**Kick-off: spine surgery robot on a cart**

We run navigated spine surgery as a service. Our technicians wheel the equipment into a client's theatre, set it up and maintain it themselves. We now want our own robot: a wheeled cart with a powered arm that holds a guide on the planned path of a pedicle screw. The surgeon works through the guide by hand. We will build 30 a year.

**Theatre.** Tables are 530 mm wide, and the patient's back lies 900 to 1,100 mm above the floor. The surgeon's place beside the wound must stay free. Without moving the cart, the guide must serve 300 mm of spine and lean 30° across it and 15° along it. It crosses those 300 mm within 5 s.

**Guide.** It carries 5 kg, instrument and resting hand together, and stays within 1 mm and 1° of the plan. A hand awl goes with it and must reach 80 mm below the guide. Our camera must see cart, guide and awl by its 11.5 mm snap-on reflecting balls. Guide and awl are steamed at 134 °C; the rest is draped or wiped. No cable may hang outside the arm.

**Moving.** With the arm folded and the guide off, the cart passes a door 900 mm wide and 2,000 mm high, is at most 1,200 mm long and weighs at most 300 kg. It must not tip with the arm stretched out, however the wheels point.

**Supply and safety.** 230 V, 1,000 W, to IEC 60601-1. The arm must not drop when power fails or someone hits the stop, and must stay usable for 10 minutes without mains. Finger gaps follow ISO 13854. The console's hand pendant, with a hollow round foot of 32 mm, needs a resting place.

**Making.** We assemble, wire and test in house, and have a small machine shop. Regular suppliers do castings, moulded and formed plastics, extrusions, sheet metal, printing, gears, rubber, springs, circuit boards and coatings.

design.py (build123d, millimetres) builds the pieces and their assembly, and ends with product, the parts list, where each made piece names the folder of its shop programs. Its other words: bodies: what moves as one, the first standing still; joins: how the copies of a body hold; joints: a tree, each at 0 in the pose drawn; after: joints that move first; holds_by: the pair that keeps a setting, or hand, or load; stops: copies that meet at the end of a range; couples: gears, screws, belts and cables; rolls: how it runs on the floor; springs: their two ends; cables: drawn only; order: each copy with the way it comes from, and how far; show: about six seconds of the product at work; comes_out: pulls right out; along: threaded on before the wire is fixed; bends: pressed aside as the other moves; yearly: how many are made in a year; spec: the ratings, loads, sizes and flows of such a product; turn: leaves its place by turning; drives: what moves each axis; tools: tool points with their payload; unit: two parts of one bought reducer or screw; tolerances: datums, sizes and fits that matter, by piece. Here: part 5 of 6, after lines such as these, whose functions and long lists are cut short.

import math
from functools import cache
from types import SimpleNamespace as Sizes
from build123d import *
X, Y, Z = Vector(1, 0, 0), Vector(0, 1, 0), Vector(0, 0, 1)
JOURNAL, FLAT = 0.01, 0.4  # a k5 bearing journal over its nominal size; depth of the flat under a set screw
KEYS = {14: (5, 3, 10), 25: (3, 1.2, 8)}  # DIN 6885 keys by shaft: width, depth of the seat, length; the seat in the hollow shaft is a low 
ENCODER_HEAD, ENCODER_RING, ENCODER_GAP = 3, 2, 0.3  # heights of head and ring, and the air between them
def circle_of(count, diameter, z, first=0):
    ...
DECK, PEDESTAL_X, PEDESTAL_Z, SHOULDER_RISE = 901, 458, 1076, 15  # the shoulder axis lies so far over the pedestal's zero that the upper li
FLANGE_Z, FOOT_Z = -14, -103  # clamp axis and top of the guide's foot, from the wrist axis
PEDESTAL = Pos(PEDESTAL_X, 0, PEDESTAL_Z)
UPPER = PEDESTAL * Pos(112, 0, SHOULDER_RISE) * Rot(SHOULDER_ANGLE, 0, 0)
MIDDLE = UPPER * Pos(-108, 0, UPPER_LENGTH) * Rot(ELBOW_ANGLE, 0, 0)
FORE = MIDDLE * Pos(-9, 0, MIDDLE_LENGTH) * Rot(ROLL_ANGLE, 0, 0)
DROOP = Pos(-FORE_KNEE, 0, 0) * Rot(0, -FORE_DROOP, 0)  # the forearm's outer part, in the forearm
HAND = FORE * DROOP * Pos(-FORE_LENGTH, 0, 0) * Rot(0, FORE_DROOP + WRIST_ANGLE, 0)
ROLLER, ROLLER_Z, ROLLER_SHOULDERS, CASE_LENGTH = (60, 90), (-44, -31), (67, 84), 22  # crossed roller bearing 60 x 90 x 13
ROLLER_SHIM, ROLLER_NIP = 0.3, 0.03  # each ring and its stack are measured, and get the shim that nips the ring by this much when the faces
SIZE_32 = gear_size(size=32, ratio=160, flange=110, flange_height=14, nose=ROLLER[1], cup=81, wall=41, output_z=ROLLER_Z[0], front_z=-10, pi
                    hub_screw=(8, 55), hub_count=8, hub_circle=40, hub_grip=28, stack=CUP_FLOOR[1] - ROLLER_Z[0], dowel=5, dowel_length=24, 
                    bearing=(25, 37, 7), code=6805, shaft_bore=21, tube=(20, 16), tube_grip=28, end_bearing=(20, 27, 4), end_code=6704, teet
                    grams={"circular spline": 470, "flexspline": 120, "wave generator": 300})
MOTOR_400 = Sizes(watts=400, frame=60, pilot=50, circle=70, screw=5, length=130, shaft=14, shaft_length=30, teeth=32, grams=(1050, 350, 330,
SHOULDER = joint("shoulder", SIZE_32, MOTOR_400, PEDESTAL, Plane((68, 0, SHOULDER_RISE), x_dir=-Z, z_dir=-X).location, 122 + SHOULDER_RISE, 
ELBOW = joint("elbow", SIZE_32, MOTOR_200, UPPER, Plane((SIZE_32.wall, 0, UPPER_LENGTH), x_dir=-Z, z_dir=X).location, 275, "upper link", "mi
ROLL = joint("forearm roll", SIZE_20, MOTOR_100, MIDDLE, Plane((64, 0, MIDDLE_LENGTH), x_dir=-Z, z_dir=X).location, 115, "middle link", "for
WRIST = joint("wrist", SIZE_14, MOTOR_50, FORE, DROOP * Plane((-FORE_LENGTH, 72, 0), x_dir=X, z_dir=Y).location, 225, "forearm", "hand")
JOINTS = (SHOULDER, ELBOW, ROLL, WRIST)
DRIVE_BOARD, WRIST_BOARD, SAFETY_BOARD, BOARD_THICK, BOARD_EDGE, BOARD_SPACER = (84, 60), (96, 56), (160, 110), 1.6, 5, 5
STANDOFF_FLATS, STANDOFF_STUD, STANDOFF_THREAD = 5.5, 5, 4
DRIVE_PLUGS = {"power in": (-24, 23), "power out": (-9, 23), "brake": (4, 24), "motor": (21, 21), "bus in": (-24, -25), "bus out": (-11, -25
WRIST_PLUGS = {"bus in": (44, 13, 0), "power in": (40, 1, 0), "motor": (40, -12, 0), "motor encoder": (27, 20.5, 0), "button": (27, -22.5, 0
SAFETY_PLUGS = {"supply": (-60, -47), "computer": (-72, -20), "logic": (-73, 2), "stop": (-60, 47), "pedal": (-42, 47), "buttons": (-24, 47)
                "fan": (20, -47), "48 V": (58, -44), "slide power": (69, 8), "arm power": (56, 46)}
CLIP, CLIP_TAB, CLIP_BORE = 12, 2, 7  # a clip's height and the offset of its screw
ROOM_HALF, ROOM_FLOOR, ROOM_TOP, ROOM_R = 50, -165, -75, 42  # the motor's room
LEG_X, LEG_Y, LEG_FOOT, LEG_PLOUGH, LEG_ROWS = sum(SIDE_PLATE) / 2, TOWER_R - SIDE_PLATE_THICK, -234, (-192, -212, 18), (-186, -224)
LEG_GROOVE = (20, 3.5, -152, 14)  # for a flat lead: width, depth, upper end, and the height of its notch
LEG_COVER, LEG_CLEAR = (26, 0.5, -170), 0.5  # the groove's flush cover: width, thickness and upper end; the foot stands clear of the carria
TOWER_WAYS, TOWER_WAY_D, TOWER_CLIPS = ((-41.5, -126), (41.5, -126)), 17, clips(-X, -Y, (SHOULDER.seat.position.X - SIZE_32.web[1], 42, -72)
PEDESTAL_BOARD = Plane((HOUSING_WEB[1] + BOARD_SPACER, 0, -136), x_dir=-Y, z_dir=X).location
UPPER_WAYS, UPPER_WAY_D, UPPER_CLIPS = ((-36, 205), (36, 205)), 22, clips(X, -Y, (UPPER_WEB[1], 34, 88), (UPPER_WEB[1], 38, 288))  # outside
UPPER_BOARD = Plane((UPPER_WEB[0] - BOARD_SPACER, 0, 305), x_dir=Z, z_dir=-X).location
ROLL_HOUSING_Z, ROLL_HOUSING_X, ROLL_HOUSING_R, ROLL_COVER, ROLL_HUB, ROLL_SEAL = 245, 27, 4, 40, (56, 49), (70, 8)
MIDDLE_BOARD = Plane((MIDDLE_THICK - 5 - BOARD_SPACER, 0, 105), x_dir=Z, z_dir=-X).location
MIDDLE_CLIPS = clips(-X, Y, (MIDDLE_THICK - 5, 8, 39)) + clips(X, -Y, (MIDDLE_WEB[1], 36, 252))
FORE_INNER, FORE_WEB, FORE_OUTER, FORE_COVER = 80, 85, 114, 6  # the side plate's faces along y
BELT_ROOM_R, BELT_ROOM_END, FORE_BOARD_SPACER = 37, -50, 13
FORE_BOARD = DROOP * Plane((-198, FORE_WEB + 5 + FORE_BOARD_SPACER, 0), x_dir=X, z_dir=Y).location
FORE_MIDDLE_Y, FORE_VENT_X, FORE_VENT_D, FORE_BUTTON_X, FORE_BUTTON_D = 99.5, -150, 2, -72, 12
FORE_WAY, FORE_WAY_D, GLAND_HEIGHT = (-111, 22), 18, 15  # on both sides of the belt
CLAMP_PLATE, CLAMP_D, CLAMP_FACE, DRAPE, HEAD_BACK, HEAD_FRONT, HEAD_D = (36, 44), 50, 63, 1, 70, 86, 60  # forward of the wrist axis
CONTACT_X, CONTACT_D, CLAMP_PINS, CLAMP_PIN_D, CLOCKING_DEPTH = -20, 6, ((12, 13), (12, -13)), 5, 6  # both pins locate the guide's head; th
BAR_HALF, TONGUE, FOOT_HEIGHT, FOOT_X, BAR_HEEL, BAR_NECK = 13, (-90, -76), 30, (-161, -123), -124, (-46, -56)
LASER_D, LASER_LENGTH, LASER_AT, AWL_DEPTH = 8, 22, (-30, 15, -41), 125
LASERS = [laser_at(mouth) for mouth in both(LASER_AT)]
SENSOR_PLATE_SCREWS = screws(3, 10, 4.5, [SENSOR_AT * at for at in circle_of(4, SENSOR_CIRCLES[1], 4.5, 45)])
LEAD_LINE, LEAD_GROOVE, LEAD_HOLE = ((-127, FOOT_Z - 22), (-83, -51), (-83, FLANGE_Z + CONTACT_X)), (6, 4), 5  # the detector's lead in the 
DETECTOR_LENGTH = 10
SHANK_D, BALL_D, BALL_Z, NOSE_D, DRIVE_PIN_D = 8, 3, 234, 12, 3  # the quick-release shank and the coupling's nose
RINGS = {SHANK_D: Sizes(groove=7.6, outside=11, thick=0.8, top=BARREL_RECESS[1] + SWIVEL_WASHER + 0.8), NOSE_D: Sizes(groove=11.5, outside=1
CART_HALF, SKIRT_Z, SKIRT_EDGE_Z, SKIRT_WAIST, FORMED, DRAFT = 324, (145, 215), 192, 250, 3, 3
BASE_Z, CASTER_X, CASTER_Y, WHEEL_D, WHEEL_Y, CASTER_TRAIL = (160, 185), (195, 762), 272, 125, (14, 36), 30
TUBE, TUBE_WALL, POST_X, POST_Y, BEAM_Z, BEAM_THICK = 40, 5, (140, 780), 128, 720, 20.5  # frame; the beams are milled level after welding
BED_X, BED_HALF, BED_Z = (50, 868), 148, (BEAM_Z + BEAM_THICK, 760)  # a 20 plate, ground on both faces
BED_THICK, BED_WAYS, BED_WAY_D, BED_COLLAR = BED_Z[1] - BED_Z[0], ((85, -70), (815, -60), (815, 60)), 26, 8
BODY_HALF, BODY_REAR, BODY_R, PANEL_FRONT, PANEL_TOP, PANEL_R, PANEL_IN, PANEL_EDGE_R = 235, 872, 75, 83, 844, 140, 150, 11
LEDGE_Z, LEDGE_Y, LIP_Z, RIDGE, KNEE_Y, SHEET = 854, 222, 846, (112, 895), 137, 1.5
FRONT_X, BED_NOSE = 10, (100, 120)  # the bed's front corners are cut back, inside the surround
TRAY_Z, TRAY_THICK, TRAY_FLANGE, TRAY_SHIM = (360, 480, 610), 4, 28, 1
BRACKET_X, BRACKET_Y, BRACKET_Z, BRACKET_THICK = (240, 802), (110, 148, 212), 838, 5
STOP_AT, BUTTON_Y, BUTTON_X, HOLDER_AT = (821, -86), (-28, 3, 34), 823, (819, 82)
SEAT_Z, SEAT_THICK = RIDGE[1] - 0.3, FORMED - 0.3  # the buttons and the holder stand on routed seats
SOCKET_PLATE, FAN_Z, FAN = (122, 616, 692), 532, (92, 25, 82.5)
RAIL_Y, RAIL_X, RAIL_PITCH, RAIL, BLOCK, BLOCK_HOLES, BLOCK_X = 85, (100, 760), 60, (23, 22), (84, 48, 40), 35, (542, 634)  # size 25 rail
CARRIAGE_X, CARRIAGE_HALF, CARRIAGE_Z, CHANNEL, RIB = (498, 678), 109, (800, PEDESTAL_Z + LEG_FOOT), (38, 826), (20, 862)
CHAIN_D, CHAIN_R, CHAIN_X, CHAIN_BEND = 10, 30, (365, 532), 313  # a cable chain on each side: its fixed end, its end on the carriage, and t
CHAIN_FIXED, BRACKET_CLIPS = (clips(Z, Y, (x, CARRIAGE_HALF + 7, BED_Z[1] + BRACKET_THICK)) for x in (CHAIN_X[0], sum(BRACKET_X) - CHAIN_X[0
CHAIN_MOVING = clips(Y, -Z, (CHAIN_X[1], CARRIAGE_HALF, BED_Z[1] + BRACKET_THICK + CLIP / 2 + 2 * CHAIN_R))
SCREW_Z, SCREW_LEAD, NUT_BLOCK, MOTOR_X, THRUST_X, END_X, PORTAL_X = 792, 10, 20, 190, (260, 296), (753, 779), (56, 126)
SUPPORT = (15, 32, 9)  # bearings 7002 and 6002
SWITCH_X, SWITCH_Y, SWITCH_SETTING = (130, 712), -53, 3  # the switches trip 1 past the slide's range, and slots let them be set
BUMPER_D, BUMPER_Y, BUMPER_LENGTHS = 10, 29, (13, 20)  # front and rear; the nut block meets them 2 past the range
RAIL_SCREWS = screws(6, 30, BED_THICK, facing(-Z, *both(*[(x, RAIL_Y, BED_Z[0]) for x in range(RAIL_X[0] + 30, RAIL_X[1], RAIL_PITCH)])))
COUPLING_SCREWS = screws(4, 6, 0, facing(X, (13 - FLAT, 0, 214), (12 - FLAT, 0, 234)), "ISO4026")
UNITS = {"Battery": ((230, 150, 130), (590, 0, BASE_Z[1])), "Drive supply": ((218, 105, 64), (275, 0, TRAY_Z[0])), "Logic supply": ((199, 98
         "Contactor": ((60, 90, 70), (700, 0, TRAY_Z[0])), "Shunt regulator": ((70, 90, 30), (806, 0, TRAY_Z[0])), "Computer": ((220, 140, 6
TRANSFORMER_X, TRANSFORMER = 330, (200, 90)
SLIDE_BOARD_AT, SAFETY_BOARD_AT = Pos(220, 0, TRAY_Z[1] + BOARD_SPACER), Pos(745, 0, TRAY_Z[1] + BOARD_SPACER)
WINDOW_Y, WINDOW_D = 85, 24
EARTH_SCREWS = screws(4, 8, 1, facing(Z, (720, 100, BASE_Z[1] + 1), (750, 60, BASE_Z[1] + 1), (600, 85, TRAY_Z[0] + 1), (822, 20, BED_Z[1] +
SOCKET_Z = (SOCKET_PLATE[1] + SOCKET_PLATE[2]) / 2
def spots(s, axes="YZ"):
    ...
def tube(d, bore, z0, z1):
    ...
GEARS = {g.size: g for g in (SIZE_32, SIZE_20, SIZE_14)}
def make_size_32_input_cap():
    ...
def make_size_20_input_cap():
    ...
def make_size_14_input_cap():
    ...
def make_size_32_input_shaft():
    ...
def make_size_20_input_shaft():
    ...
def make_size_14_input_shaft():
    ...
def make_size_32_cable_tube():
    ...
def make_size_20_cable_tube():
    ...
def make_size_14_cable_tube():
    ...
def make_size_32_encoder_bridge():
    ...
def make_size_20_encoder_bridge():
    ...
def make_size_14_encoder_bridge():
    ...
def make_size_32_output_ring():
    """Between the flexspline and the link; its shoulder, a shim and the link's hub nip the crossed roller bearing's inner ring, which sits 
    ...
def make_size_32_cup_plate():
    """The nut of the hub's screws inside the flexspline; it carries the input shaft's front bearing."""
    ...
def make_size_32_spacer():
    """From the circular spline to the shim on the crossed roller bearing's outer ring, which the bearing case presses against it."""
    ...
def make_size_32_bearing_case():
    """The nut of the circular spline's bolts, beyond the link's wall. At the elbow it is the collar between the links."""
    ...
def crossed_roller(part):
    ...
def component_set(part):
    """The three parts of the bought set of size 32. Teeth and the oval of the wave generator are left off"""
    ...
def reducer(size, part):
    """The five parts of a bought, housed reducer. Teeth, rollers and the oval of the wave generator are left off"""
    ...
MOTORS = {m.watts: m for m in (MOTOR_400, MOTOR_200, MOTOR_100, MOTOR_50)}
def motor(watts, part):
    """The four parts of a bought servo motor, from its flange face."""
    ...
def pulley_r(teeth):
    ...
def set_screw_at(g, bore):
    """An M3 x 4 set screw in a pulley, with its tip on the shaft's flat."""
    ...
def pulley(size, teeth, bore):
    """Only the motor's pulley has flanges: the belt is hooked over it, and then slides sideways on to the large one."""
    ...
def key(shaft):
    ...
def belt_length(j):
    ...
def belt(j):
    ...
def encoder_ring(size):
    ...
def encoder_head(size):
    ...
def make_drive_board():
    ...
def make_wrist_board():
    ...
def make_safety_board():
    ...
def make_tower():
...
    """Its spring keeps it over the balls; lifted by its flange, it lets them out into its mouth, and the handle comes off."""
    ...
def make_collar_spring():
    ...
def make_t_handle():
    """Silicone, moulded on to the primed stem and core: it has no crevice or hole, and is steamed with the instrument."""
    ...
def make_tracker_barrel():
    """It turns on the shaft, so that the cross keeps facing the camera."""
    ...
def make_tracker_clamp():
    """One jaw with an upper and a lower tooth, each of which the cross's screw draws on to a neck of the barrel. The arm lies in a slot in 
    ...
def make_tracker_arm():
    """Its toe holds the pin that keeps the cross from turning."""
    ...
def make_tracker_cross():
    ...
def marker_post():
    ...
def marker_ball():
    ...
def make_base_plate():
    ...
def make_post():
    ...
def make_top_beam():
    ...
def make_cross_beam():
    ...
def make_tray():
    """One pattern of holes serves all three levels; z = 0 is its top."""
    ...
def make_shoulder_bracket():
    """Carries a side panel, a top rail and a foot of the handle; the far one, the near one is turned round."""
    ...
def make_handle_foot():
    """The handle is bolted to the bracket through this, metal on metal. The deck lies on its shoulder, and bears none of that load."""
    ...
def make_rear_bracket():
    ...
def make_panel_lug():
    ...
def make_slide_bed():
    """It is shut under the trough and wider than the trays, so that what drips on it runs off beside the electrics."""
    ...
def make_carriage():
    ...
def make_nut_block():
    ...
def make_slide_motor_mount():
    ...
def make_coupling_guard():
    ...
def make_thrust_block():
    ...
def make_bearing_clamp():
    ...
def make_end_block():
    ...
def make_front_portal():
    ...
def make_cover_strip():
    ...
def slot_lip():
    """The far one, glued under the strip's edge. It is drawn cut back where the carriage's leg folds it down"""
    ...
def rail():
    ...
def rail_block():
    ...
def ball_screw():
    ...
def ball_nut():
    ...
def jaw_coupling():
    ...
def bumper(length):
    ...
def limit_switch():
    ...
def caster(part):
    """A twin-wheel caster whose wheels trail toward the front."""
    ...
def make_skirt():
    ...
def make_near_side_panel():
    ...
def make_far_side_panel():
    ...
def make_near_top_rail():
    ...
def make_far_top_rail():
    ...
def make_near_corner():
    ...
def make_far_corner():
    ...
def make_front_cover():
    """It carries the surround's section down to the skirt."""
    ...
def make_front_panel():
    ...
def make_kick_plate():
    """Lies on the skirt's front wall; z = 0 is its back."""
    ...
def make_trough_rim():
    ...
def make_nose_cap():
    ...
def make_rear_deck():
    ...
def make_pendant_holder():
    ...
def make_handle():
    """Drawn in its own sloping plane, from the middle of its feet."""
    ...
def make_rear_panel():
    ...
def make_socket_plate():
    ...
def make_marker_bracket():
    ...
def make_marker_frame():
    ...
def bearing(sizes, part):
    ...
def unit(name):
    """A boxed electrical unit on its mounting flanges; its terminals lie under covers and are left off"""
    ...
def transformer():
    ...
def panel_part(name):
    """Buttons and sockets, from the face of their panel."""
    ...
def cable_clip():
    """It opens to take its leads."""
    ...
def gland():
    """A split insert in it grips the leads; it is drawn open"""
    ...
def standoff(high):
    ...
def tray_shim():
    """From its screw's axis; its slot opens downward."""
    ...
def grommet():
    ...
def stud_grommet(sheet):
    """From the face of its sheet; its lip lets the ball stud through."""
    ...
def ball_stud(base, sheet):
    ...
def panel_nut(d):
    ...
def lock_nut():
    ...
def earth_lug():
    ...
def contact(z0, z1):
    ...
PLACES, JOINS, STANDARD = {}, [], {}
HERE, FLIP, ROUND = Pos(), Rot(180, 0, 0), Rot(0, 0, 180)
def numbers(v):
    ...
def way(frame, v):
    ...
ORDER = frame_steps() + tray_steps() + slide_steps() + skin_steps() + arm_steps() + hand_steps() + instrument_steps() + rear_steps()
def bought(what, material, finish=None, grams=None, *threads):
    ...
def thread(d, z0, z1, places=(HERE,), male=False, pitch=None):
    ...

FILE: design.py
def drive_parts():
    parts = {}
    for g in GEARS.values():
        holes = thread(g.hub_screws.d, -g.hub_grip, 1 - g.hub_grip - g.ring_top + g.output_z, g.hub_screws.at)
        kind = "component set" if g is SIZE_32 else "housed, with a sealed crossed roller bearing"
        for part, grams in g.grams.items():
            parts[f"Size {g.size} {part}"] = bought(f"strain wave reducer, size {g.size}, {g.ratio}:1, {kind}", "steel", None, grams, *[holes] * (part == "output ring"))
        parts[f"Size {g.size} encoder ring"] = bought(f"magnetic encoder ring on a spring clip hub, for a {g.end_bearing[0]} shaft", "steel", "blackened steel")
        for part in ("inner", "outer"):
            parts[f"Bearing {g.end_code} {part} ring"] = bought("shielded ball bearing {}, {} x {} x {}".format(g.end_code, *g.end_bearing), "steel")
        parts[f"Size {g.size} encoder head"] = bought(f"absolute encoder read head for size {g.size}, 19 bit, 5 V", "FR4", "green plastic", 6)
    for m in MOTORS.values():
        holes = thread(m.screw, 0, -12, circle_of(4, m.circle, 0, 45))
        for part, grams, finish in zip(("stator", "rotor", "brake", "encoder"), m.grams, ("black paint", "steel", "dark grey paint", "black plastic")):
            parts[f"Motor {m.watts} W {part}"] = bought(f"servo motor 48 V {m.watts} W with 24 V brake and encoder", "steel", finish, grams, *[holes] * (part == "stator"))
    for j in JOINTS:
        parts[f"{j.name.capitalize()} belt"] = bought(f"toothed belt HTD {belt_length(j)}-3M-{j.gear.belt - 1}", "rubber", "black rubber")
        for teeth, bore in ((j.gear.teeth, j.gear.bore), (j.motor.teeth, j.motor.shaft)):
            parts[f"Pulley {teeth}T bore {bore}"] = bought(f"toothed pulley HTD 3M, {teeth} teeth, bore {bore}" + " with keyway" * (bore in KEYS), "aluminium", None, None,
                                                          thread(3, FLAT - 4, pulley_r(teeth) - bore / 2 + FLAT - 4, [set_screw_at(j.gear, bore)]))
    for shaft, (wide, _, length) in KEYS.items():
        parts[f"Key for shaft {shaft}"] = bought(f"parallel key DIN 6885 A {wide} x {wide} x {length}", "steel")
    for part, grams in (("inner", 110), ("outer", 190)):
        parts[f"Crossed roller {part} ring"] = bought("crossed roller bearing 60 x 90 x 13, sealed", "steel", None, grams)
    for name, (bore, outside) in (("Inner", (ROLLER[0], ROLLER_SHOULDERS[0])), ("Outer", (ROLLER_SHOULDERS[1], ROLLER[1]))):
        parts[f"{name} ring shim"] = bought(f"steel shim ring {bore} x {outside} x {ROLLER_SHIM}, picked from a set of 0.2 to 0.45 in steps of 0.01", "steel")
    return parts


GUIDEWAY, SCREW_SET, CASTER, STOP = "linear guide, size 25, 660 long, with two blocks", "ball screw 20 x 10 with flanged nut", "twin-wheel locking caster 125, 110 kg", "emergency stop button 22 mm, latching, two break contacts and one make contact"
# Guide and instrument are steamed at 134 C, so their standard parts are stainless: screws and dowels A4, the balls hardened.
STEAMED = {"stainless steel 316": ["Cap screw M5x25", "Button screw M5x50", "Dowel 3x8", "Dowel 3x14", "Dowel 5x10", "Dowel 5x16", "Dowel 10x95"], "stainless steel 440C": [f"Ball {BALL_D}"]}
BOUGHT = {
    **drive_parts(),
    **{name: {"bought": code} for name, code in STANDARD.items()},
    **{name: bought(STANDARD[name], material, "stainless steel") for material, names in STEAMED.items() for name in names},
    **{name: bought(name.lower().replace("x", " x "), "aluminium") for name in PLACES if name.startswith("Spacer")},
    **{f"Panel nut M{d}": bought(f"panel nut M{d} x 1", "brass", "nickel", None, thread(d, 0, -4, pitch=1)) for d in (8, 16, 22, 24)},
    "Rail": bought(GUIDEWAY, "steel", None, 2100, thread(6, 0, 12, [Pos(x, 0, 0) for x, in set(spots(RAIL_SCREWS, "X"))])),
    "Rail block": bought(GUIDEWAY, "steel", None, 550, thread(6, BLOCK[2], BLOCK[2] - 9, circle_of(4, BLOCK_HOLES * math.sqrt(2), 0, 45))),
    "Ball screw": bought(SCREW_SET, "steel", None, 1200, thread(15, 246, THRUST_X[0], male=True, pitch=1)),
    "Ball nut": bought(SCREW_SET, "steel", None, 400),
    "Lock nut": bought("precision lock nut M15 x 1", "steel", "blackened steel", None, thread(15, 0, -12, pitch=1)),
    "Bearing 7002 inner ring": bought("angular contact ball bearing 7002", "steel", None, 10),
    "Bearing 7002 outer ring": bought("angular contact ball bearing 7002", "steel", None, 22),
    "Coupling": bought("jaw coupling 30, bores 14 and 12", "aluminium", None, None, thread(4, FLAT - 6, 2, COUPLING_SCREWS.at)),
    **{f"Bumper 10x{length}": bought(f"polyurethane bumper 10 x {length}, 90 Shore A, with M4 stud", "rubber PU", "black rubber", None, thread(4, 0, -6, male=True)) for length in BUMPER_LENGTHS},
    "Limit switch": bought("inductive proximity sensor 24 V, 8 mm range", "plastic", "black plastic", 30),
    "Roll seal": bought("lip seal 56 x 70 x 8", "rubber NBR", "black rubber"),
    "Caster stem": bought(CASTER, "steel", "zinc steel", 400, thread(12, BASE_Z[0], BASE_Z[0] - 24)),
    "Caster body": bought(CASTER, "PA6", "#dcdcda plastic", 550),
    "Caster wheels": bought(CASTER, "PA6", "#b9babb plastic", 600),
    "Transformer": bought("medical isolating transformer 230 V 1500 VA with thermal fuse and inrush current limiter", "steel", "black plastic", 13500),
    "Battery": bought("battery back-up (UPS) 230 V 1000 VA with a 24 V 9 Ah lead-acid pack, fuse, remote on/off input, shutdown port and deep-discharge cut-off", "plastic", "dark grey plastic", 8200),
    "Drive supply": bought("medical power supply 48 V 600 W with current limit", "aluminium", None, 1600),
    "Logic supply": bought("medical power supply 24 V 200 W", "aluminium", None, 750),
    "Contactor": bought("DC contactor 48 V 40 A with a mirror contact, 24 V coil", "plastic", "grey plastic", 450),
    "Shunt regulator": bought("shunt regulator 54 V 100 W with its resistor", "aluminium", None, 300),
    "Computer": bought("fanless control computer 24 V 40 W", "aluminium", "black paint", 2200),
    "Fan": bought("fan 92 mm 24 V 2 W", "plastic", "black plastic", 90, thread(4, 0, -FAN[1], circle_of(4, FAN[2] * math.sqrt(2), 0, 45))),
    "Cable clip": bought("cable clip 7 mm", "PA6", "black plastic"),
    "Chain bracket": bought("end bracket with strain relief for a 10 mm cable chain", "PA6", "black plastic"),
    "Cable gland": bought("cable gland M18 x 1.5 with a split insert", "PA6", "black plastic", None, thread(FORE_WAY_D, 0, FORE_INNER - FORE_WEB, male=True, pitch=1.5)),
    **{f"Standoff M3x{high}": bought(f"hexagon standoff M3 x {high}, male and female", "steel", "zinc steel", None, thread(3, 0, -STANDOFF_STUD, male=True), thread(3, high, high - STANDOFF_THREAD))
       for high in (BOARD_SPACER, FORE_BOARD_SPACER)},
    f"Cable bush {UPPER_WAY_D}": bought("nylon bush 22 x 19 x 20", "PA6", "black plastic"),
    f"Cable bush {BED_WAY_D}": bought("nylon bush 26 x 23 x 27.5", "PA6", "black plastic"),
    "Tray shim": bought("slotted shim 1 mm for M5", "stainless steel"),
    "Slot lip": {**bought("silicone sealing strip 0.8 x 15.5", "silicone", "#f1f1ee plastic"), "flexible": True},
    "Potting": bought("medical silicone potting compound, for steam at 134 C", "silicone", "grey plastic"),
    "Swivel washer": bought("wave spring washer 8.2 x 12.5 x 0.2, free height 1.4, 40 N", "stainless spring steel 301", "stainless steel"),
    **{f"Retaining ring {d}": {**bought(f"retaining ring without lugs for a shaft of {d}, {r.groove} x {r.outside} x {r.thick}", "stainless spring steel 301", "stainless steel"), "flexible": True} for d, r in RINGS.items()},
    "Grommet": bought("snap-in cable bushing for a 24 mm hole", "TPE", "black rubber"),
    "Stud grommet": bought("rubber grommet for a ball stud, 10 mm hole", "rubber", "black rubber"),
    "Ball stud": bought("ball stud 5.5 on a bonding base, 40 N pull-out", "PA6", "black plastic"),
    "Rail grommet": bought("rubber grommet for a ball stud, 10 mm hole in 5 mm plate", "rubber", "black rubber"),
    "Rail stud": bought("ball stud 5.5 on a bonding base, 13 high, 40 N pull-out", "PA6", "black plastic"),
    **{f"Diamond pin {size}": bought(f"diamond locating pin {size}, shank e7 for bonding, hardened and ground", "steel") for size in ("3x6", "4x8", "5x24")},
    "Wave washer": bought("wave spring washer 5.3 x 9 x 0.15, free height 1.2, 15 N", "stainless spring steel 301", "stainless steel"),
    "Stop pin": bought("coiled spring pin ISO 8750 2 x 6", "stainless spring steel 301", "stainless steel"),
    "Earth lug": bought("ring terminal M4 with a toothed ring", "copper", "tin"),
    "Mains inlet": bought("IEC 60320 C14 inlet 250 V 10 A with filter, switch and fuses", "plastic", "black plastic", 110),
    "Network socket": bought("network socket, panel mount M24", "plastic", "black plastic", 20, thread(24, 0, -12, male=True, pitch=1)),
    "Pedal socket": bought("round socket for the enabling pedal, M16", "brass", "nickel", 20, thread(16, 0, -12, male=True, pitch=1)),
    "Earth stud": bought("equipotential stud DIN 42801", "brass", "nickel", 12, thread(8, 0, -12, male=True, pitch=1)),
    "Stop button": bought(STOP, "plastic", "#f2c400 plastic", 45, thread(22, 0, -14, male=True, pitch=1)),
    "Stop cap": bought(STOP, "plastic", "#c8161d plastic", 10),
    "Push button": bought("push button 16 mm, 24 V 3 A", "stainless steel", None, 18, thread(16, 0, -14, male=True, pitch=1)),
    "Guiding button": bought("push button 12 mm, 24 V", "stainless steel", None, 6, thread(FORE_BUTTON_D, 0, -10, male=True, pitch=1)),
    "Force sensor": bought("six-axis force and torque sensor 24 V, 52 x 15", "aluminium", None, 130, thread(3, -SENSOR_PLATE_SCREWS.grip, -SENSOR_PLATE_SCREWS.grip - 8, SENSOR_PLATE_SCREWS.at)),
    "Cable bush 5": bought("nylon bush 5 x 3 x 8", "PA6", "black plastic"),
    "Cable bush 12": bought("nylon bush 12 x 10 x 8", "PA6", "black plastic"),
    "Cable bush 15": bought("nylon bush 15 x 7 x 2.5", "PA6", "black plastic"),
    "Line laser": bought("line laser module 5 V 1 mW, 8 x 22", "brass", None, 6),
    "Clamp contact": bought("contact block with two sprung pins, 6 mm", "plastic", "black plastic", 2),
    "Guide contact": bought("sealed contact block with two pads, 6 mm, for steam at 134 C", "plastic", "black plastic", 1),
    "Tool detector": bought("hermetic reed sensor 4.4 x 10 with its own magnet, senses steel at 4 mm, for steam at 134 C", "stainless steel", None, 0.8),
    "Plunger body": bought("ball plunger M4 x 6", "stainless steel", None, None, thread(4, 0.2, 6, male=True)),
    "Plunger ball": bought("ball plunger M4 x 6", "stainless steel"),
    "Marker post": bought("marker post M3", "stainless steel", None, None, thread(3, 0, -3, male=True)),
    "Marker ball": bought("reflecting marker ball 11.5", "plastic", "#8e8f91 plastic"),
}


def hinge(name, on, moves, at, **more):
    return {"name": name, "type": "hinge", "on": on, "moves": moves, "at": numbers(at.position), "axis": [round(c, 6) for c in way(at, Z)], **more}


def about(frame, axis):
    return frame * Plane((0, 0, 0), z_dir=axis).location


def centred(limit, now):
    return [-limit - now, limit - now]


def bodies():
    listed = {"cart": []}
    for name, placed in PLACES.items():
        for k, (body, _) in enumerate(placed):
            listed.setdefault(body, []).append(f"{name}-{k + 1}")
    return listed


def cable(d, *legs, r=0):
    """A lead in straight runs from corner to corner, bent at each to r, or to four diameters, as far as the runs allow. A leg is a body, its frame and the corners in it."""
    corners = [(body, (frame * Pos(p)).position) for body, frame, *points in legs for p in points]
    runs = [b - a for (_, a), (_, b) in zip(corners, corners[1:])]
    turns = [0, *[math.tan(math.radians(a.get_angle(b)) / 2) for a, b in zip(runs, runs[1:])], 0]
    through = []
    for k, (body, corner) in enumerate(corners):
        sides = [n for n in (k - 1, k) if 0 <= n < len(runs)]
        reach = turns[k] * min(r or 4 * d, *[runs[n].length / max(turns[n] + turns[n + 1], 0.001) for n in sides])
        for n in sides:
            along = runs[n].normalized()
            point = corner + along * (reach if n == k else -reach)
            if not through or (point - Vector(through[-1][1])).length > 1:
                through.append([body, numbers(point), numbers(along)])
    return {"d": d, "finish": "black rubber", "through": through}


def leg(body, frame):
    return lambda *corners: (body, frame, *corners)


def back(part):
    return (*part[:2], *part[:1:-1])


def board_leg(body, at, plugs=DRIVE_PLUGS):
    """From that height straight down to a plug; a lead bends only above the mated plug."""
    top = lambda name: 26 if name in ("motor", "48 V") else 20 if name.endswith(("power", "brake", "supply")) or name.startswith("power") else 12
    return lambda name, high, pin=0: (body, at, *[(plugs[name][0] + pin, plugs[name][1], z) for z in (high, top(name), BOARD_THICK)])


def wrist_plug(name, d, out, pin=0):
    """Level with the board, into a plug's mouth."""
    x, y, turn = WRIST_PLUGS[name]
    return "forearm", FORE * FORE_BOARD * Pos(x, y + pin, BOARD_THICK + d / 2) * Rot(0, 0, turn), (out, 0, 0), (0, 0, 0)


def bore(j, x, y, before, beyond):
    """Through a joint's cable tube, from the belt side to the link that it turns."""
    top, root = j.gear.tube_end, j.gear.output_z - j.gear.tube_grip - 1.5
    return (j.on, j.at, (x, y, top + before), (x, y, top - 5)), (j.moves, j.at, (x, y, root + 5), (x, y, root - beyond))


def head(j):
    g = j.gear
    return j.on, j.at, (5 - g.leg_r, 0, g.encoder_z + ENCODER_HEAD + 7.5), (5 - g.leg_r, 0, g.encoder_z + ENCODER_HEAD)


def clip(body, at, before, beyond, aside=0):
    """Through a clip, along its x."""
    return body, at, (before, aside, CLIP / 2), (beyond, aside, CLIP / 2)


def window(x, side, first, last, dx=0, dy=0):
    """Straight through the trays' windows, from the first level to the last; upward if it is one."""
    lead = 30 if last >= first else -30
    return in_cart((x + dx, side * WINDOW_Y + dy, TRAY_Z[first] - lead), (x + dx, side * WINDOW_Y + dy, TRAY_Z[last] + lead))


def bed_way(k, dx, dy, top):
    x, y = BED_WAYS[k]
    return in_cart((x + dx, y + dy, BEAM_Z - 60), (x + dx, y + dy, top))


def chain_loop(side):
    y, low = side * (CARRIAGE_HALF + 7), BED_Z[1] + BRACKET_THICK + CLIP / 2
    return in_cart((CHAIN_BEND, y, low), (CHAIN_BEND, y, low + 2 * CHAIN_R))


def chain(side):
    (fixed, moving), k = CHAIN_X, side > 0
    return cable(CHAIN_D, ("cart", CHAIN_FIXED[k], (-side * CLIP / 2, 0, CLIP / 2)), chain_loop(side), ("carriage", CHAIN_MOVING[k], (side * CLIP / 2, 0, CLIP / 2)), r=CHAIN_R)


def arm_feed(d, side, *from_board):
    """From a board in the cart, through the chain, to the leg; there it is spliced, in a moulded sleeve, to a jacketed flat lead that rises in the leg's covered groove."""
    y, low, (x, foot) = side * (CARRIAGE_HALF + 7), BED_Z[1] + BRACKET_THICK + CLIP / 2, (PEDESTAL_X + LEG_X, CARRIAGE_Z[1] + 6)
    groove = side * (LEG_Y + (LEG_COVER[1] + LEG_GROOVE[1]) / 2)
    return [cable(d, *from_board, in_cart((785, y, 795), (725, y, low)), chain_loop(side),
                  in_carriage((CHAIN_X[1] + 13, y - side, low + 2 * CHAIN_R), (x - 22, y - side, foot), (x, y - side, foot), (x, side * 72, foot)), r=CHAIN_R),
            cable(2.5, in_carriage((x, side * 72, foot), (x, groove, foot)), in_pedestal((LEG_X, groove, ROOM_FLOOR + 8), (LEG_X, side * 40, ROOM_FLOOR + 8), (LEG_X, side * 40, -145)))]


def to_hand(d, name, pin, x, y, high, *corners):
    return cable(d, back(wrist_plug(name, d, 12, pin)), *bore(WRIST, x, y, high, 4), in_hand(*corners))


in_cart, in_carriage, in_pedestal, in_upper, in_middle = leg("cart", HERE), leg("carriage", HERE), leg("carriage", PEDESTAL), leg("upper link", UPPER), leg("middle link", MIDDLE)
in_forearm, in_hand = leg("forearm", FORE * DROOP), leg("hand", HAND)
on_safety, on_slide, on_shoulder = board_leg("cart", SAFETY_BOARD_AT, SAFETY_PLUGS), board_leg("cart", SLIDE_BOARD_AT), board_leg("carriage", PEDESTAL * PEDESTAL_BOARD)
on_elbow, on_roll = board_leg("upper link", UPPER * UPPER_BOARD), board_leg("middle link", MIDDLE * MIDDLE_BOARD)
BATTERY_FRONT = UNITS["Battery"][1][0] - UNITS["Battery"][0][0] / 2
EARTH_IN, STAR_POINT, TRAY_EARTH, BED_EARTH = (tuple((at * Pos(-18, 0, 0)).position) for at in EARTH_SCREWS.at)

# Electrics
# Mains 230 V 5 A: inlet with switch and fuses > isolating transformer with its inrush limiter > battery back-up > both supplies.
# The deck's far button, held for 3 s, switches the back-up on or off: it has the computer halt, then cuts both supplies and parts its battery from them. It does so by itself after 15 minutes without mains.
# Earth: inlet and equipotential stud > a screw of their own on the base plate; from its star point > the supplies' tray, the front cover, the rear panel, and the slide bed with arm and handle.
# 48 V 12.5 A: drive supply > contactor > safety board > two 8 A fuses: one power lead to the slide's board, and one from board to board through shoulder, elbow, roll and wrist.
# The contactor closes on to 10 ohms, which charge the drives' 1300 uF with 4.8 A at most; a relay bridges them 0.1 to 0.3 s later, and only then are the drives started.
# Behind the contactor a shunt regulator takes what the sinking arm feeds back. The drives' limit keeps each branch under 8 A: at the joints' low speeds a motor's peak current needs a quarter of the voltage.
# 24 V 8 A: logic supply > computer and safety board. Its 4 A fuse feeds relays, contactor, fan and SAFE, and through 1.5 A the bus lead, which carries the boards' logic supply and CAN.
# A power lead has 48 V and ground (two cores each) and SAFE, and no core that stays live in a stop; the sixth is FREE in the slide's, and grounded in the arm's. SAFE feeds the gate drivers and brakes, and has relay contacts apart from the contactor's.
# The stop button's two contacts, the computer's heartbeat and the enabling pedal (half a second late) hold four force-guided relays. When one drops, the contactor opens, the drives lose their gate supply and all five brakes fall in.
# The middle deck button resets the relays. The arm's four brakes lift only while their motors hold the load, so nothing lets the arm down.
# Rescue in a mains failure: the back-up runs the drives, and the arm is led off the patient by hand, at the guiding button on the forearm.
# Rescue with a dead controller: the instrument is drawn and the guide taken off by its lever; the arm stays up, and is pushed away on the slide or rolled away with the cart.
# For that the near deck button puts 24 V on FREE, through a 1 A fuse, the open contactor's mirror contact and the latched stop button's make contact. FREE lifts only the slide's brake, which holds no weight.
# Each drive board feeds its motor (three phases; 10 A, 30 A peak for the 400 W ones) and its brake (24 V 0.3 A) by a lead each, and reads the motor's and the joint's encoder (5 V) by two more. The slide's also reads both limit switches.
# The wrist's board feeds motor and brake by one lead, the force sensor (24 V, 0.2 A fuse), both lasers (5 V) and the guiding button. By the clamp's contacts it sends 4 uA through the tool detector.
# Bus: computer > safety board > the five drives > force sensor; the two ends have the terminating resistors. The network socket leads to the computer.
# The pedal is an accessory on the floor that plugs into the pedal socket; it is left out
# The leads are laid as each link is fitted, with their plugs on; only those to the hand are threaded first and plugged then. A clip or gland holds each on both sides of a joint, and they twist in its tube.
CABLES = [
    # power, on the far side
    chain(1), *arm_feed(6, 1, back(on_safety("arm power", 60)), in_cart((735, 76, 545)), window(700, 1, 2, 2, -3, -2), in_cart((728, 68, 654), (757, 65, 664)), bed_way(2, -5, 4, 795)),
    cable(6, in_pedestal((LEG_X, 40, -145), (LEG_X, 40, -118), (168, 32, -91), (246, 14, -97)), on_shoulder("power in", 43)),
    cable(6, back(on_shoulder("power out", 43)), in_pedestal((252, 7, -100), (185, 17, -88), (147, 36, -92), (103, 35, -111), (56, 45, -146)), clip("carriage", PEDESTAL * TOWER_CLIPS[1], 41, -14), in_pedestal((10, 28, -3)),
          *bore(SHOULDER, -3, 0, 18, 44), clip("upper link", UPPER * UPPER_CLIPS[1], -30, 20), in_upper((91, 36, 166), (92, 35, 198), (0, 29, 216)), on_elbow("power in", 40)),
    cable(6, back(on_elbow("power out", 47)), in_upper((5, 33, 256), (27, 39, 206), (107, 38, 208)), clip("upper link", UPPER * UPPER_CLIPS[3], -18, 20), in_upper((104, 15, 368)),
          *bore(ELBOW, 3, 0, 18, 18), clip("middle link", MIDDLE * MIDDLE_CLIPS[0], 8, -26), in_middle((1, -34, 70)), on_roll("power in", 43)),
    cable(4.5, back(on_roll("power out", 40)), in_middle((12, 33, 140), (38, 34, 177), (92, 36, 186)), clip("middle link", MIDDLE * MIDDLE_CLIPS[3], -16, 14), in_middle((116, 16, 293)),
          *bore(ROLL, 2.5, 0, 11, 22), in_forearm((-48, -8, -8), (-78, -9, -22), (-98, 2, -26), (-110, 15, -18), (-113, 114, -19), (-135, 114, -8)), wrist_plug("power in", 4.5, 14)),
    # bus, on the near side
    chain(-1), *arm_feed(4, -1, back(on_slide("bus out", 45)), in_cart((226, -64, 552)), window(220, -1, 2, 2, 5.5, 3), in_cart((637, -67, 646)), bed_way(1, -6, -3, 795)),
    cable(4, in_pedestal((LEG_X, -40, -145), (LEG_X, -40, -118), (154, -46, -102), (193, -14, -93), (233, 1, -97)), on_shoulder("bus in", 27)),
    cable(4, back(on_shoulder("bus out", 34)), in_pedestal((233, -14, -99), (179, -26, -101), (155, -38, -104), (93, -39, -115), (57, -44, -140)), clip("carriage", PEDESTAL * TOWER_CLIPS[0], -41, 14, -1.3), in_pedestal((11, -39, -23)),
          *bore(SHOULDER, 3, 0, 12, 44), clip("upper link", UPPER * UPPER_CLIPS[0], 30, -20), in_upper((80, -38, 165), (78, -34, 201), (26, -30, 212)), on_elbow("bus in", 28)),
    cable(4, back(on_elbow("bus out", 36)), in_upper((29, -38, 207), (91, -42, 209)), clip("upper link", UPPER * UPPER_CLIPS[2], 18, -20, -1.3), in_upper((101, -41, 362)),
          *bore(ELBOW, -3, 0, 16, 18), clip("middle link", MIDDLE * MIDDLE_CLIPS[1], -8, 20), in_middle((35, -6, 66)), on_roll("bus in", 29)),
    cable(4, back(on_roll("bus out", 30)), in_middle((15, -33, 142), (56, -36, 181), (87, -36, 181)), clip("middle link", MIDDLE * MIDDLE_CLIPS[2], 16, -14, 1.3), in_middle((110, -28, 283)),
          *bore(ROLL, -2.5, 0, 11, 22), in_forearm((-43, 1, -16), (-85, 3, -25), (-112, 28, -24), (-114, 104, -24), (-127, 114, -18)), wrist_plug("bus in", 4, 12)),
    # motors, brakes and encoders
    cable(7, back(on_slide("motor", 50)), in_cart((231, -74, 553)), window(220, -1, 2, 2, 3, -4), in_cart((198, -84, 653)), bed_way(0, 0, -5, 800), in_cart((50, -53, 815), (48, -22, 833), (99, -12, 833), (122, -12, SCREW_Z + 33))),
    cable(3, back(on_slide("brake", 50)), in_cart((222, -71, 562)), window(220, -1, 2, 2, -5, -4), in_cart((157, -75, 645)), bed_way(0, -6, 2, 790), in_cart((50, -44, 810), (58, -14, 823), (80, -1, 828), (100, 2, SCREW_Z + 31))),
    cable(3, back(on_slide("motor encoder", 35)), in_cart((214, -62, 547)), window(220, -1, 2, 2, -6, 1), in_cart((131, -68, 641)), bed_way(0, -3, 7, 784), in_cart((49, -45, 796), (52, -35, 798), (MOTOR_X - MOTOR_400.length, -18, 800))),
    cable(7, back(on_shoulder("motor", 48)), in_pedestal((253, -17, -96), (186, -23, -89), (155, -13, -85), (120, -8, -89))),
    cable(3, back(on_shoulder("brake", 42)), in_pedestal((241, -6, -94), (175, 2, -86), (150, 4, -91))),
    cable(3, back(on_shoulder("motor encoder", 24)), in_pedestal((228, 20, -99), (200, 12, -100), (186, 10, -101))),
    cable(2.5, back(on_shoulder("joint encoder", 22)), in_pedestal((228, -26, -96), (187, -27, -96), (160, -40, -108), (107, -34, -126), (67, -38, -147)), clip("carriage", PEDESTAL * TOWER_CLIPS[0], -41, 14, 2), in_pedestal((29, -34, -14), (19, -17, 20)), head(SHOULDER)),
    cable(6, back(on_elbow("motor", 47)), in_upper((1, 8, 290), (6, 10, 200), (6, 10, 175))),
    cable(3, back(on_elbow("brake", 36)), in_upper((15, 9, 277), (0, 0, 215), (-17, 0, 195), (-24, 0, 175))),
    cable(3, back(on_elbow("motor encoder", 28)), in_upper((15, -15, 273), (-2, -8, 218), (-39, -6, 188), (-48, -6, 172))),
    cable(2.5, back(on_elbow("joint encoder", 42)), in_upper((24, -44, 213), (83, -33, 210)), clip("upper link", UPPER * UPPER_CLIPS[2], 18, -20, 2), in_upper((88, -35, 370), (93, -13, 436)), head(ELBOW)),
    cable(5, back(on_roll("motor", 44)), in_middle((16, 13, 158), (39, 12, 165), (46, 10, 175))),
    cable(3, back(on_roll("brake", 48)), in_middle((20, 8, 143), (25, 6, 163), (25, 0, 175))),
    cable(3, back(on_roll("motor encoder", 40)), in_middle((28, -10, 151), (10, -8, 178))),
    cable(2.5, back(on_roll("joint encoder", 22)), in_middle((42, -32, 155), (56, -41, 178), (81, -42, 187), (101, -38, 202)), clip("middle link", MIDDLE * MIDDLE_CLIPS[2], 16, -14, -2), in_middle((109, -35, 301), (119, -13, 328)), head(ROLL)),
    cable(4, back(wrist_plug("motor", 4, 14)), in_forearm((-129, 109, 20), (-113, 104, 22), (-108, 41, 18), (-108, 34, 16), (-101, 26, 12))),
    cable(3, back(wrist_plug("motor encoder", 3, 7)), in_forearm((-158, 111, -19), (-128, 116, -25), (-110, 103, -26), (-107, 28, -23), (-104, 12, -16), (-96, 5, -10))),
    cable(2.5, back(wrist_plug("joint encoder", 2.5, 12)), in_forearm((-280, 110, -16), (-312, 114, -7)), head(WRIST)),
    *[cable(2.5, back(on_slide("extra", high, pin)), window(220, -1, 2, 2, *lane), *route, in_cart((x + out * 24, SWITCH_Y, 785), (x + out * 8, SWITCH_Y, 785)))
      for high, pin, lane, route, x, out in ((30, -1.5, (-3, 5), [bed_way(0, 5, 6, 785)], SWITCH_X[0], -1), (36, 1.5, (1, 6), [in_cart((647, -55, 631)), bed_way(1, -4, 6, 785)], SWITCH_X[1], 1))],
    # hand
    *[cable(1.2, back(wrist_plug("button", 1.2, 7, pole)), in_forearm((-159, 113, 29 - pole), (-130, 111, 23 - pole), (-94, 110, 23 - pole)), ("forearm", FORE * FORE_BUTTON, (0, 6, -26 - pole), (0, 3 + 2 * pole, -15))) for pole in (-0.7, 0.7)],
    to_hand(3.5, "bus out", 0, -1.6, 0, 6.5, (-4.5, 36, 0)),
    *[to_hand(1, "hand", pin, x, y, 4, (x, 20 + pin, -y), (-4, 18 + pin, -12), *[tuple((at * Pos(0, pole, LASER_LENGTH + z)).position) for z in (9, 0)])
      for at, pole, pin, x, y in zip((LASERS[0], LASERS[0], LASERS[1], LASERS[1]), (-1.5, 1.5) * 2, (-2.5, 2.5, -1.5, 1.5), (0.6, 0.6, 1.9, 1.9), (-2.4, 2.4, -1.8, 1.8))],
    to_hand(1.6, "hand", 0, 1.6, 0, 6, (1.6, 8, 0), (0, 0, FLANGE_Z + CONTACT_X + 1), (-CLAMP_PLATE[1] - 7, 0, FLANGE_Z + CONTACT_X + 1)),
    *[cable(1, ("guide", HAND, (-HEAD_BACK, k, LEAD_LINE[-1][1]), (LEAD_LINE[-1][0] + k, k, LEAD_LINE[-1][1]), *[(x + k, BAR_HALF - LEAD_GROOVE[1] / 2, z) for x, z in LEAD_LINE[::-1]],
                (LEAD_LINE[0][0] + k, -k, LEAD_LINE[0][1]), (DETECTOR.position.X + DETECTOR_LENGTH + 0.5, -k, LEAD_LINE[0][1])), r=3) for k in (-0.7, 0.7)],
    # mains and earth
    cable(7, in_cart((825, -70, 642)), window(700, -1, 2, 0, 0, -4.5), in_cart((700, -89.5, 255), (450, -89.5, 255), (412, -57, 255))),
    cable(6, in_cart((TRANSFORMER_X + TRANSFORMER[0] / 2, 0, 235), (BATTERY_FRONT, 0, 235))),
    cable(6, in_cart((BATTERY_FRONT, -20, 298), (220, -WINDOW_Y, 298)), window(220, -1, 0, 0), in_cart((239, -81, 395), (278, -64, 403), (290, -52, 405))),
    cable(6, in_cart((BATTERY_FRONT, -50, 292), (440, -WINDOW_Y, 292)), window(440, -1, 0, 0), in_cart((465, -78, 395), (497, -61, 389), (515, -49, 385))),
    cable(3, in_cart((825, -62, 660), (812, -50, 654), (734, 81, 631)), window(700, 1, 2, 0, 5, 4), in_cart((686, 82, 233), EARTH_IN)),
    cable(3, in_cart((846, 90, SOCKET_Z), (760, 90, 640)), window(700, 1, 2, 0, 6, 0), in_cart((700, 94, 215), EARTH_IN)),
    cable(3, in_cart(STAR_POINT, (721, 64, 216)), window(700, 1, 0, 0, -5, 0), in_cart((578, 98, 368), TRAY_EARTH)),
    cable(3, in_cart(STAR_POINT, (721, 87, 232)), window(700, 1, 0, 2, 2, 7), bed_way(2, 1, 7, 782), in_cart((802, 33, 769), BED_EARTH)),
    cable(3, in_cart(STAR_POINT, (745, 67, 202), (837, 93, 250), (BODY_REAR - 3, 100, 282))),
    cable(3, in_cart(TRAY_EARTH, (540, 97, 372), (150, 84, 383), (47, 13, 392), (FRONT_X + 2.5, 0, 402))),
    # supplies and controls
    cable(6, in_cart((384, 0, 412), (670, 0, 412))), cable(4, in_cart((730, 0, 378), (771, 0, 378))),
    cable(6, in_cart((704, -45, 415), (704, -81, 415)), window(700, -1, 1, 1, 4, 4), in_cart((724, -71, 523)), on_safety("48 V", 52)),
    cable(3, in_cart((BATTERY_FRONT, 50, 292), (435, WINDOW_Y, 292)), window(440, 1, 0, 1, -5, 0), in_cart((435, WINDOW_Y, 528), (422, 70, 528))),
    cable(4, in_cart((560, 30, 398), (540, 33, 425)), window(440, 1, 1, 1), in_cart((455, 84, 516), (477, 78, 519), (492, 70, 520))),
    cable(4, in_cart((605, -30, 398), (624, -44, 423)), window(700, -1, 1, 1, -4, 4), in_cart((697, -72, 519)), on_safety("supply", 38)),
    cable(3, in_cart((695, 45, 415), (695, 85, 415)), window(700, 1, 1, 1, -5, 0), on_safety("contactor", 28)),
    cable(4, back(on_safety("stop", 45)), window(700, -1, 2, 2, -4, 4), in_cart((742, -68, 644)), bed_way(1, 4, 0, 790), in_cart((*STOP_AT, RIDGE[1] - 65), (*STOP_AT, SEAT_Z - 42))),
    *[cable(2.5, back(on_safety("buttons", 40 + 4 * k, 2.6 * k)), window(700, 1, 2, 2, *lane), bed_way(2, 5 + 2 * k, 3 * k - 4, 800 + 8 * k), in_cart((BUTTON_X, y, RIDGE[1] - 50), (BUTTON_X, y, SEAT_Z - 28)))
      for k, y, lane in zip((-1, 0), BUTTON_Y, ((-7, 2), (-5, 5)))],
    cable(2.5, in_cart((670, 75, 290), (698, WINDOW_Y + 6.5, 290)), window(700, 1, 0, 2, -2, 6.5), bed_way(2, 7, -1, 808), in_cart((BUTTON_X, BUTTON_Y[2], RIDGE[1] - 50), (BUTTON_X, BUTTON_Y[2], SEAT_Z - 28))),
    cable(4, back(on_safety("pedal", 50)), window(700, 1, 2, 2, 2, -5), in_cart((759, 54, 626), (819, 44, 653), (846, 45, SOCKET_Z))),
    cable(4, back(on_safety("computer", 35)), in_cart((630, -20, 520))),
    cable(2.5, back(on_safety("fan", 30)), in_cart((790, -50, 513), (850, -49, 519), (856, -FAN[0] / 2, 520))),
    cable(4, back(on_safety("logic", 70)), on_slide("bus in", 70)),
    cable(6, back(on_safety("slide power", 80)), on_slide("power in", 80)),
    cable(5, in_cart((500, 40, 540), (481, 53, 554)), window(440, 1, 2, 2), in_cart((636, 22, 641), (810, 0, 654), (846, 0, SOCKET_Z))),
]


def copies(name, piece):
    return [at * piece for _, at in PLACES[name]]


if __name__ == "__main__":
    assembly = Compound(children=[
        *copies("Base plate", make_base_plate()),  # Base plate
        *copies("Post", make_post()),  # Post
        *copies("Top beam", make_top_beam()),  # Top beam
        *copies("Cross beam", make_cross_beam()),  # Cross beam
        *copies("Skirt", make_skirt()),  # Skirt
        *copies("Kick plate", make_kick_plate()),  # Kick plate
        *copies("Drive board", make_drive_board()),  # Drive board
        *copies("Wrist board", make_wrist_board()),  # Wrist board
        *copies("Safety board", make_safety_board()),  # Safety board
        *copies("Tray", make_tray()),  # Tray
        *copies("Slide bed", make_slide_bed()),  # Slide bed
        *copies("Nut block", make_nut_block()),  # Nut block
        *copies("Thrust block", make_thrust_block()),  # Thrust block
        *copies("Bearing clamp", make_bearing_clamp()),  # Bearing clamp
        *copies("Slide motor mount", make_slide_motor_mount()),  # Slide motor mount
        *copies("Coupling guard", make_coupling_guard()),  # Coupling guard
        *copies("Tower", make_tower()),  # Tower
        *copies("Size 32 input shaft", make_size_32_input_shaft()),  # Size 32 input shaft
        *copies("Size 32 input cap", make_size_32_input_cap()),  # Size 32 input cap
        *copies("Size 32 output ring", make_size_32_output_ring()),  # Size 32 output ring
        *copies("Size 32 cup plate", make_size_32_cup_plate()),  # Size 32 cup plate
        *copies("Size 32 spacer", make_size_32_spacer()),  # Size 32 spacer
        *copies("Size 32 bearing case", make_size_32_bearing_case()),  # Size 32 bearing case
        *copies("Shoulder motor housing", make_shoulder_motor_housing()),  # Shoulder motor housing
        *copies("Carriage", make_carriage()),  # Carriage
        *copies("Side plate", make_side_plate()),  # Side plate
        *copies("Leg cover", make_leg_cover()),  # Leg cover
        *copies("Pedestal rear cover", make_pedestal_rear_cover()),  # Pedestal rear cover
        *copies("End block", make_end_block()),  # End block
        *copies("Front portal", make_front_portal()),  # Front portal
        *copies("Shoulder bracket", make_shoulder_bracket()),  # Shoulder bracket
        *copies("Rear bracket", make_rear_bracket()),  # Rear bracket
        *copies("Near corner", make_near_corner()),  # Near corner
        *copies("Far corner", make_far_corner()),  # Far corner
        *copies("Near side panel", make_near_side_panel()),  # Near side panel
        *copies("Panel lug", make_panel_lug()),  # Panel lug
        *copies("Far side panel", make_far_side_panel()),  # Far side panel
        *copies("Trough rim", make_trough_rim()),  # Trough rim
        *copies("Near top rail", make_near_top_rail()),  # Near top rail
        *copies("Far top rail", make_far_top_rail()),  # Far top rail
        *copies("Pendant holder", make_pendant_holder()),  # Pendant holder
        *copies("Rear deck", make_rear_deck()),  # Rear deck
        *copies("Handle", make_handle()),  # Handle
        *copies("Handle foot", make_handle_foot()),  # Handle foot
        *copies("Cover strip", make_cover_strip()),  # Cover strip
        *copies("Front cover", make_front_cover()),  # Front cover
        *copies("Front panel", make_front_panel()),  # Front panel
        *copies("Nose cap", make_nose_cap()),  # Nose cap
        *copies("Marker bracket", make_marker_bracket()),  # Marker bracket
        *copies("Marker frame", make_marker_frame()),  # Marker frame
        *copies("Upper link", make_upper_link()),  # Upper link
        *copies("Size 32 cable tube", make_size_32_cable_tube()),  # Size 32 cable tube
        *copies("Size 32 encoder bridge", make_size_32_encoder_bridge()),  # Size 32 encoder bridge
        *copies("Size 20 encoder bridge", make_size_20_encoder_bridge()),  # Size 20 encoder bridge
        *copies("Size 14 encoder bridge", make_size_14_encoder_bridge()),  # Size 14 encoder bridge
        *copies("Tower cover", make_tower_cover()),  # Tower cover
        *copies("Elbow motor housing", make_elbow_motor_housing()),  # Elbow motor housing
        *copies("Upper front cover", make_upper_front_cover()),  # Upper front cover
        *copies("Middle link", make_middle_link()),  # Middle link
        *copies("Upper lid", make_upper_lid()),  # Upper lid
        *copies("Middle lid", make_middle_lid()),  # Middle lid
        *copies("Upper rear cover", make_upper_rear_cover()),  # Upper rear cover
        *copies("Size 20 input shaft", make_size_20_input_shaft()),  # Size 20 input shaft
        *copies("Size 20 input cap", make_size_20_input_cap()),  # Size 20 input cap
        *copies("Middle front cover", make_middle_front_cover()),  # Middle front cover
        *copies("Roll hub", make_roll_hub()),  # Roll hub
        *copies("Roll housing", make_roll_housing()),  # Roll housing
        *copies("Size 20 cable tube", make_size_20_cable_tube()),  # Size 20 cable tube
        *copies("Roll drive cover", make_roll_drive_cover()),  # Roll drive cover
        *copies("Forearm", make_forearm()),  # Forearm
        *copies("Size 14 input shaft", make_size_14_input_shaft()),  # Size 14 input shaft
        *copies("Size 14 input cap", make_size_14_input_cap()),  # Size 14 input cap
        *copies("Sensor adapter", make_sensor_adapter()),  # Sensor adapter
        *copies("Size 14 cable tube", make_size_14_cable_tube()),  # Size 14 cable tube
        *copies("Forearm side cover", make_forearm_side_cover()),  # Forearm side cover
        *copies("Forearm motor cover", make_forearm_motor_cover()),  # Forearm motor cover
        *copies("Fixed clamp", make_fixed_clamp()),  # Fixed clamp
        *copies("Clamp block", make_clamp_block()),  # Clamp block
        *copies("Clamp lever", make_clamp_lever()),  # Clamp lever
        *copies("Lever arm", make_lever_arm()),  # Lever arm
        *copies("Laser bracket", make_laser_bracket()),  # Laser bracket
        *copies("Clamp plate", make_clamp_plate()),  # Clamp plate
        *copies("Sensor plate", make_sensor_plate()),  # Sensor plate
        *copies("Upper case", make_upper_case()),  # Upper case
        *copies("Lower case", make_lower_case()),  # Lower case
        *copies("Drape adapter", make_drape_adapter()),  # Drape adapter
        *copies("Removable clamp", make_removable_clamp()),  # Removable clamp
        *copies("Guide head", make_guide_head()),  # Guide head
        *copies("Guide bar", make_guide_bar()),  # Guide bar
        *copies("Guide sleeve", make_guide_sleeve()),  # Guide sleeve
        *copies("Instrument shaft", make_instrument_shaft()),  # Instrument shaft
        *copies("Tracker arm", make_tracker_arm()),  # Tracker arm
        *copies("Tracker clamp", make_tracker_clamp()),  # Tracker clamp
        *copies("Handle coupling", make_handle_coupling()),  # Handle coupling
        *copies("Coupling collar", make_coupling_collar()),  # Coupling collar
        *copies("Collar spring", make_collar_spring()),  # Collar spring
        *copies("Tracker barrel", make_tracker_barrel()),  # Tracker barrel
        *copies("Instrument nose", make_instrument_nose()),  # Instrument nose
        *copies("Tracker cross", make_tracker_cross()),  # Tracker cross
        *copies("T handle", make_t_handle()),  # T handle
        *copies("Socket plate", make_socket_plate()),  # Socket plate
        *copies("Rear panel", make_rear_panel()),  # Rear panel
        *copies("Caster stem", caster("stem")),  # Caster stem
        *copies("Caster body", caster("body")),  # Caster body
        *copies("Caster wheels", caster("wheels")),  # Caster wheels
        *copies("Transformer", transformer()),  # Transformer
        *copies("Battery", unit("Battery")),  # Battery
        *copies("Earth lug", earth_lug()),  # Earth lug
        *copies("Spacer 16x27", tube(16, 6.4, 0, 27)),  # Spacer 16x27
        *copies("Drive supply", unit("Drive supply")),  # Drive supply
        *copies("Logic supply", unit("Logic supply")),  # Logic supply
        *copies("Contactor", unit("Contactor")),  # Contactor
        *copies("Shunt regulator", unit("Shunt regulator")),  # Shunt regulator
        *copies("Computer", unit("Computer")),  # Computer
        *copies("Standoff M3x5", standoff(BOARD_SPACER)),  # Standoff M3x5
        *copies("Cable clip", cable_clip()),  # Cable clip
        *copies("Chain bracket", cable_clip()),  # Chain bracket
        *copies("Cable gland", gland()),  # Cable gland
        *copies("Cable bush 22", tube(UPPER_WAY_D - 0.1, UPPER_WAY_D - 3, 0, 20)),  # Cable bush 22
        *copies("Cable bush 26", tube(BED_WAY_D - 0.1, BED_WAY_D - 3, 0, BED_THICK + BED_COLLAR)),  # Cable bush 26
        *copies("Tray shim", tray_shim()),  # Tray shim
        *copies("Slot lip", slot_lip()),  # Slot lip
        *copies("Grommet", grommet()),  # Grommet
        *copies("Rail", rail()),  # Rail
        *copies("Rail block", rail_block()),  # Rail block
        *copies("Limit switch", limit_switch()),  # Limit switch
        *copies("Ball screw", ball_screw()),  # Ball screw
        *copies("Ball nut", ball_nut()),  # Ball nut
        *copies("Bumper 10x13", bumper(BUMPER_LENGTHS[0])),  # Bumper 10x13
        *copies("Bearing 7002 inner ring", bearing(SUPPORT, "inner")),  # Bearing 7002 inner ring
        *copies("Bearing 7002 outer ring", bearing(SUPPORT, "outer")),  # Bearing 7002 outer ring
        *copies("Lock nut", lock_nut()),  # Lock nut
        *copies("Coupling", jaw_coupling()),  # Coupling
        *copies("Motor 400 W stator", motor(400, "stator")),  # Motor 400 W stator
        *copies("Motor 400 W rotor", motor(400, "rotor")),  # Motor 400 W rotor
        *copies("Motor 400 W brake", motor(400, "brake")),  # Motor 400 W brake
        *copies("Motor 400 W encoder", motor(400, "encoder")),  # Motor 400 W encoder
        *copies("Size 32 circular spline", component_set("circular spline")),  # Size 32 circular spline
        *copies("Size 32 flexspline", component_set("flexspline")),  # Size 32 flexspline
        *copies("Size 32 wave generator", component_set("wave generator")),  # Size 32 wave generator
        *copies("Crossed roller inner ring", crossed_roller("inner")),  # Crossed roller inner ring
        *copies("Crossed roller outer ring", crossed_roller("outer")),  # Crossed roller outer ring
        *copies("Key for shaft 14", key(14)),  # Key for shaft 14
        *copies("Key for shaft 25", key(25)),  # Key for shaft 25
        *copies("Pulley 64T bore 25", pulley(32, 64, 25)),  # Pulley 64T bore 25
        *copies("Pulley 32T bore 14", pulley(32, 32, 14)),  # Pulley 32T bore 14
        *copies("Shoulder belt", belt(SHOULDER)),  # Shoulder belt
        *copies("Bumper 10x20", bumper(BUMPER_LENGTHS[1])),  # Bumper 10x20
        *copies("Stop button", panel_part("Stop button")),  # Stop button
        *copies("Stop cap", panel_part("Stop cap")),  # Stop cap
        *copies("Panel nut M22", panel_nut(22)),  # Panel nut M22
        *copies("Push button", panel_part("Push button")),  # Push button
        *copies("Panel nut M16", panel_nut(16)),  # Panel nut M16
        *copies("Stud grommet", stud_grommet(SHEET)),  # Stud grommet
        *copies("Rail grommet", stud_grommet(BRACKET_THICK)),  # Rail grommet
        *copies("Ball stud", ball_stud(FRONT_X - 1 - FORMED, SHEET)),  # Ball stud
        *copies("Rail stud", ball_stud(LEDGE_Z - FORMED - BRACKET_Z, BRACKET_THICK)),  # Rail stud
        *copies("Marker post", marker_post()),  # Marker post
        *copies("Marker ball", marker_ball()),  # Marker ball
        *copies("Size 32 encoder ring", encoder_ring(32)),  # Size 32 encoder ring
        *copies("Inner ring shim", tube(ROLLER_SHOULDERS[0], ROLLER[0] + 0.1, ROLLER_Z[1], ROLLER_Z[1] + ROLLER_SHIM)),  # Inner ring shim
        *copies("Outer ring shim", tube(ROLLER[1] - 0.1, ROLLER_SHOULDERS[1], ROLLER_Z[1], ROLLER_Z[1] + ROLLER_SHIM)),  # Outer ring shim
        *copies("Size 32 encoder head", encoder_head(32)),  # Size 32 encoder head
        *copies("Motor 200 W stator", motor(200, "stator")),  # Motor 200 W stator
        *copies("Motor 200 W rotor", motor(200, "rotor")),  # Motor 200 W rotor
        *copies("Motor 200 W brake", motor(200, "brake")),  # Motor 200 W brake
        *copies("Motor 200 W encoder", motor(200, "encoder")),  # Motor 200 W encoder
        *copies("Elbow belt", belt(ELBOW)),  # Elbow belt
        *copies("Size 20 circular spline", reducer(20, "circular spline")),  # Size 20 circular spline
        *copies("Size 20 bearing case", reducer(20, "bearing case")),  # Size 20 bearing case
        *copies("Size 20 output ring", reducer(20, "output ring")),  # Size 20 output ring
        *copies("Size 20 flexspline", reducer(20, "flexspline")),  # Size 20 flexspline
        *copies("Size 20 wave generator", reducer(20, "wave generator")),  # Size 20 wave generator
        *copies("Pulley 48T bore 20", pulley(20, 48, 20)),  # Pulley 48T bore 20
        *copies("Motor 100 W stator", motor(100, "stator")),  # Motor 100 W stator
        *copies("Motor 100 W rotor", motor(100, "rotor")),  # Motor 100 W rotor
        *copies("Motor 100 W brake", motor(100, "brake")),  # Motor 100 W brake
        *copies("Motor 100 W encoder", motor(100, "encoder")),  # Motor 100 W encoder
        *copies("Pulley 24T bore 8", pulley(20, 24, 8)),  # Pulley 24T bore 8
        *copies("Forearm roll belt", belt(ROLL)),  # Forearm roll belt
        *copies("Roll seal", tube(ROLL_SEAL[0], ROLL_HUB[0], 0, ROLL_SEAL[1])),  # Roll seal
        *copies("Size 20 encoder ring", encoder_ring(20)),  # Size 20 encoder ring
        *copies("Size 20 encoder head", encoder_head(20)),  # Size 20 encoder head
        *copies("Size 14 circular spline", reducer(14, "circular spline")),  # Size 14 circular spline
        *copies("Size 14 bearing case", reducer(14, "bearing case")),  # Size 14 bearing case
        *copies("Size 14 output ring", reducer(14, "output ring")),  # Size 14 output ring
        *copies("Size 14 flexspline", reducer(14, "flexspline")),  # Size 14 flexspline
        *copies("Size 14 wave generator", reducer(14, "wave generator")),  # Size 14 wave generator
        *copies("Pulley 30T bore 12", pulley(14, 30, 12)),  # Pulley 30T bore 12
        *copies("Motor 50 W stator", motor(50, "stator")),  # Motor 50 W stator
        *copies("Motor 50 W rotor", motor(50, "rotor")),  # Motor 50 W rotor
        *copies("Motor 50 W brake", motor(50, "brake")),  # Motor 50 W brake
        *copies("Motor 50 W encoder", motor(50, "encoder")),  # Motor 50 W encoder
        *copies("Pulley 20T bore 8", pulley(14, 20, 8)),  # Pulley 20T bore 8

        *copies("Wrist belt", belt(WRIST)),  # Wrist belt
        *copies("Guiding button", panel_part("Guiding button")),  # Guiding button
        *copies("Standoff M3x13", standoff(FORE_BOARD_SPACER)),  # Standoff M3x13
        *copies("Size 14 encoder ring", encoder_ring(14)),  # Size 14 encoder ring
        *copies("Size 14 encoder head", encoder_head(14)),  # Size 14 encoder head
        *copies("Cable bush 15", tube(14.9, 7, 0, 2.5)),  # Cable bush 15
        *copies("Force sensor", force_sensor()),  # Force sensor
        *copies("Cable bush 5", tube(4.9, 3, *CLAMP_PLATE)),  # Cable bush 5
        *copies("Clamp contact", contact(CLAMP_FACE - 12, CLAMP_FACE + DRAPE)),  # Clamp contact
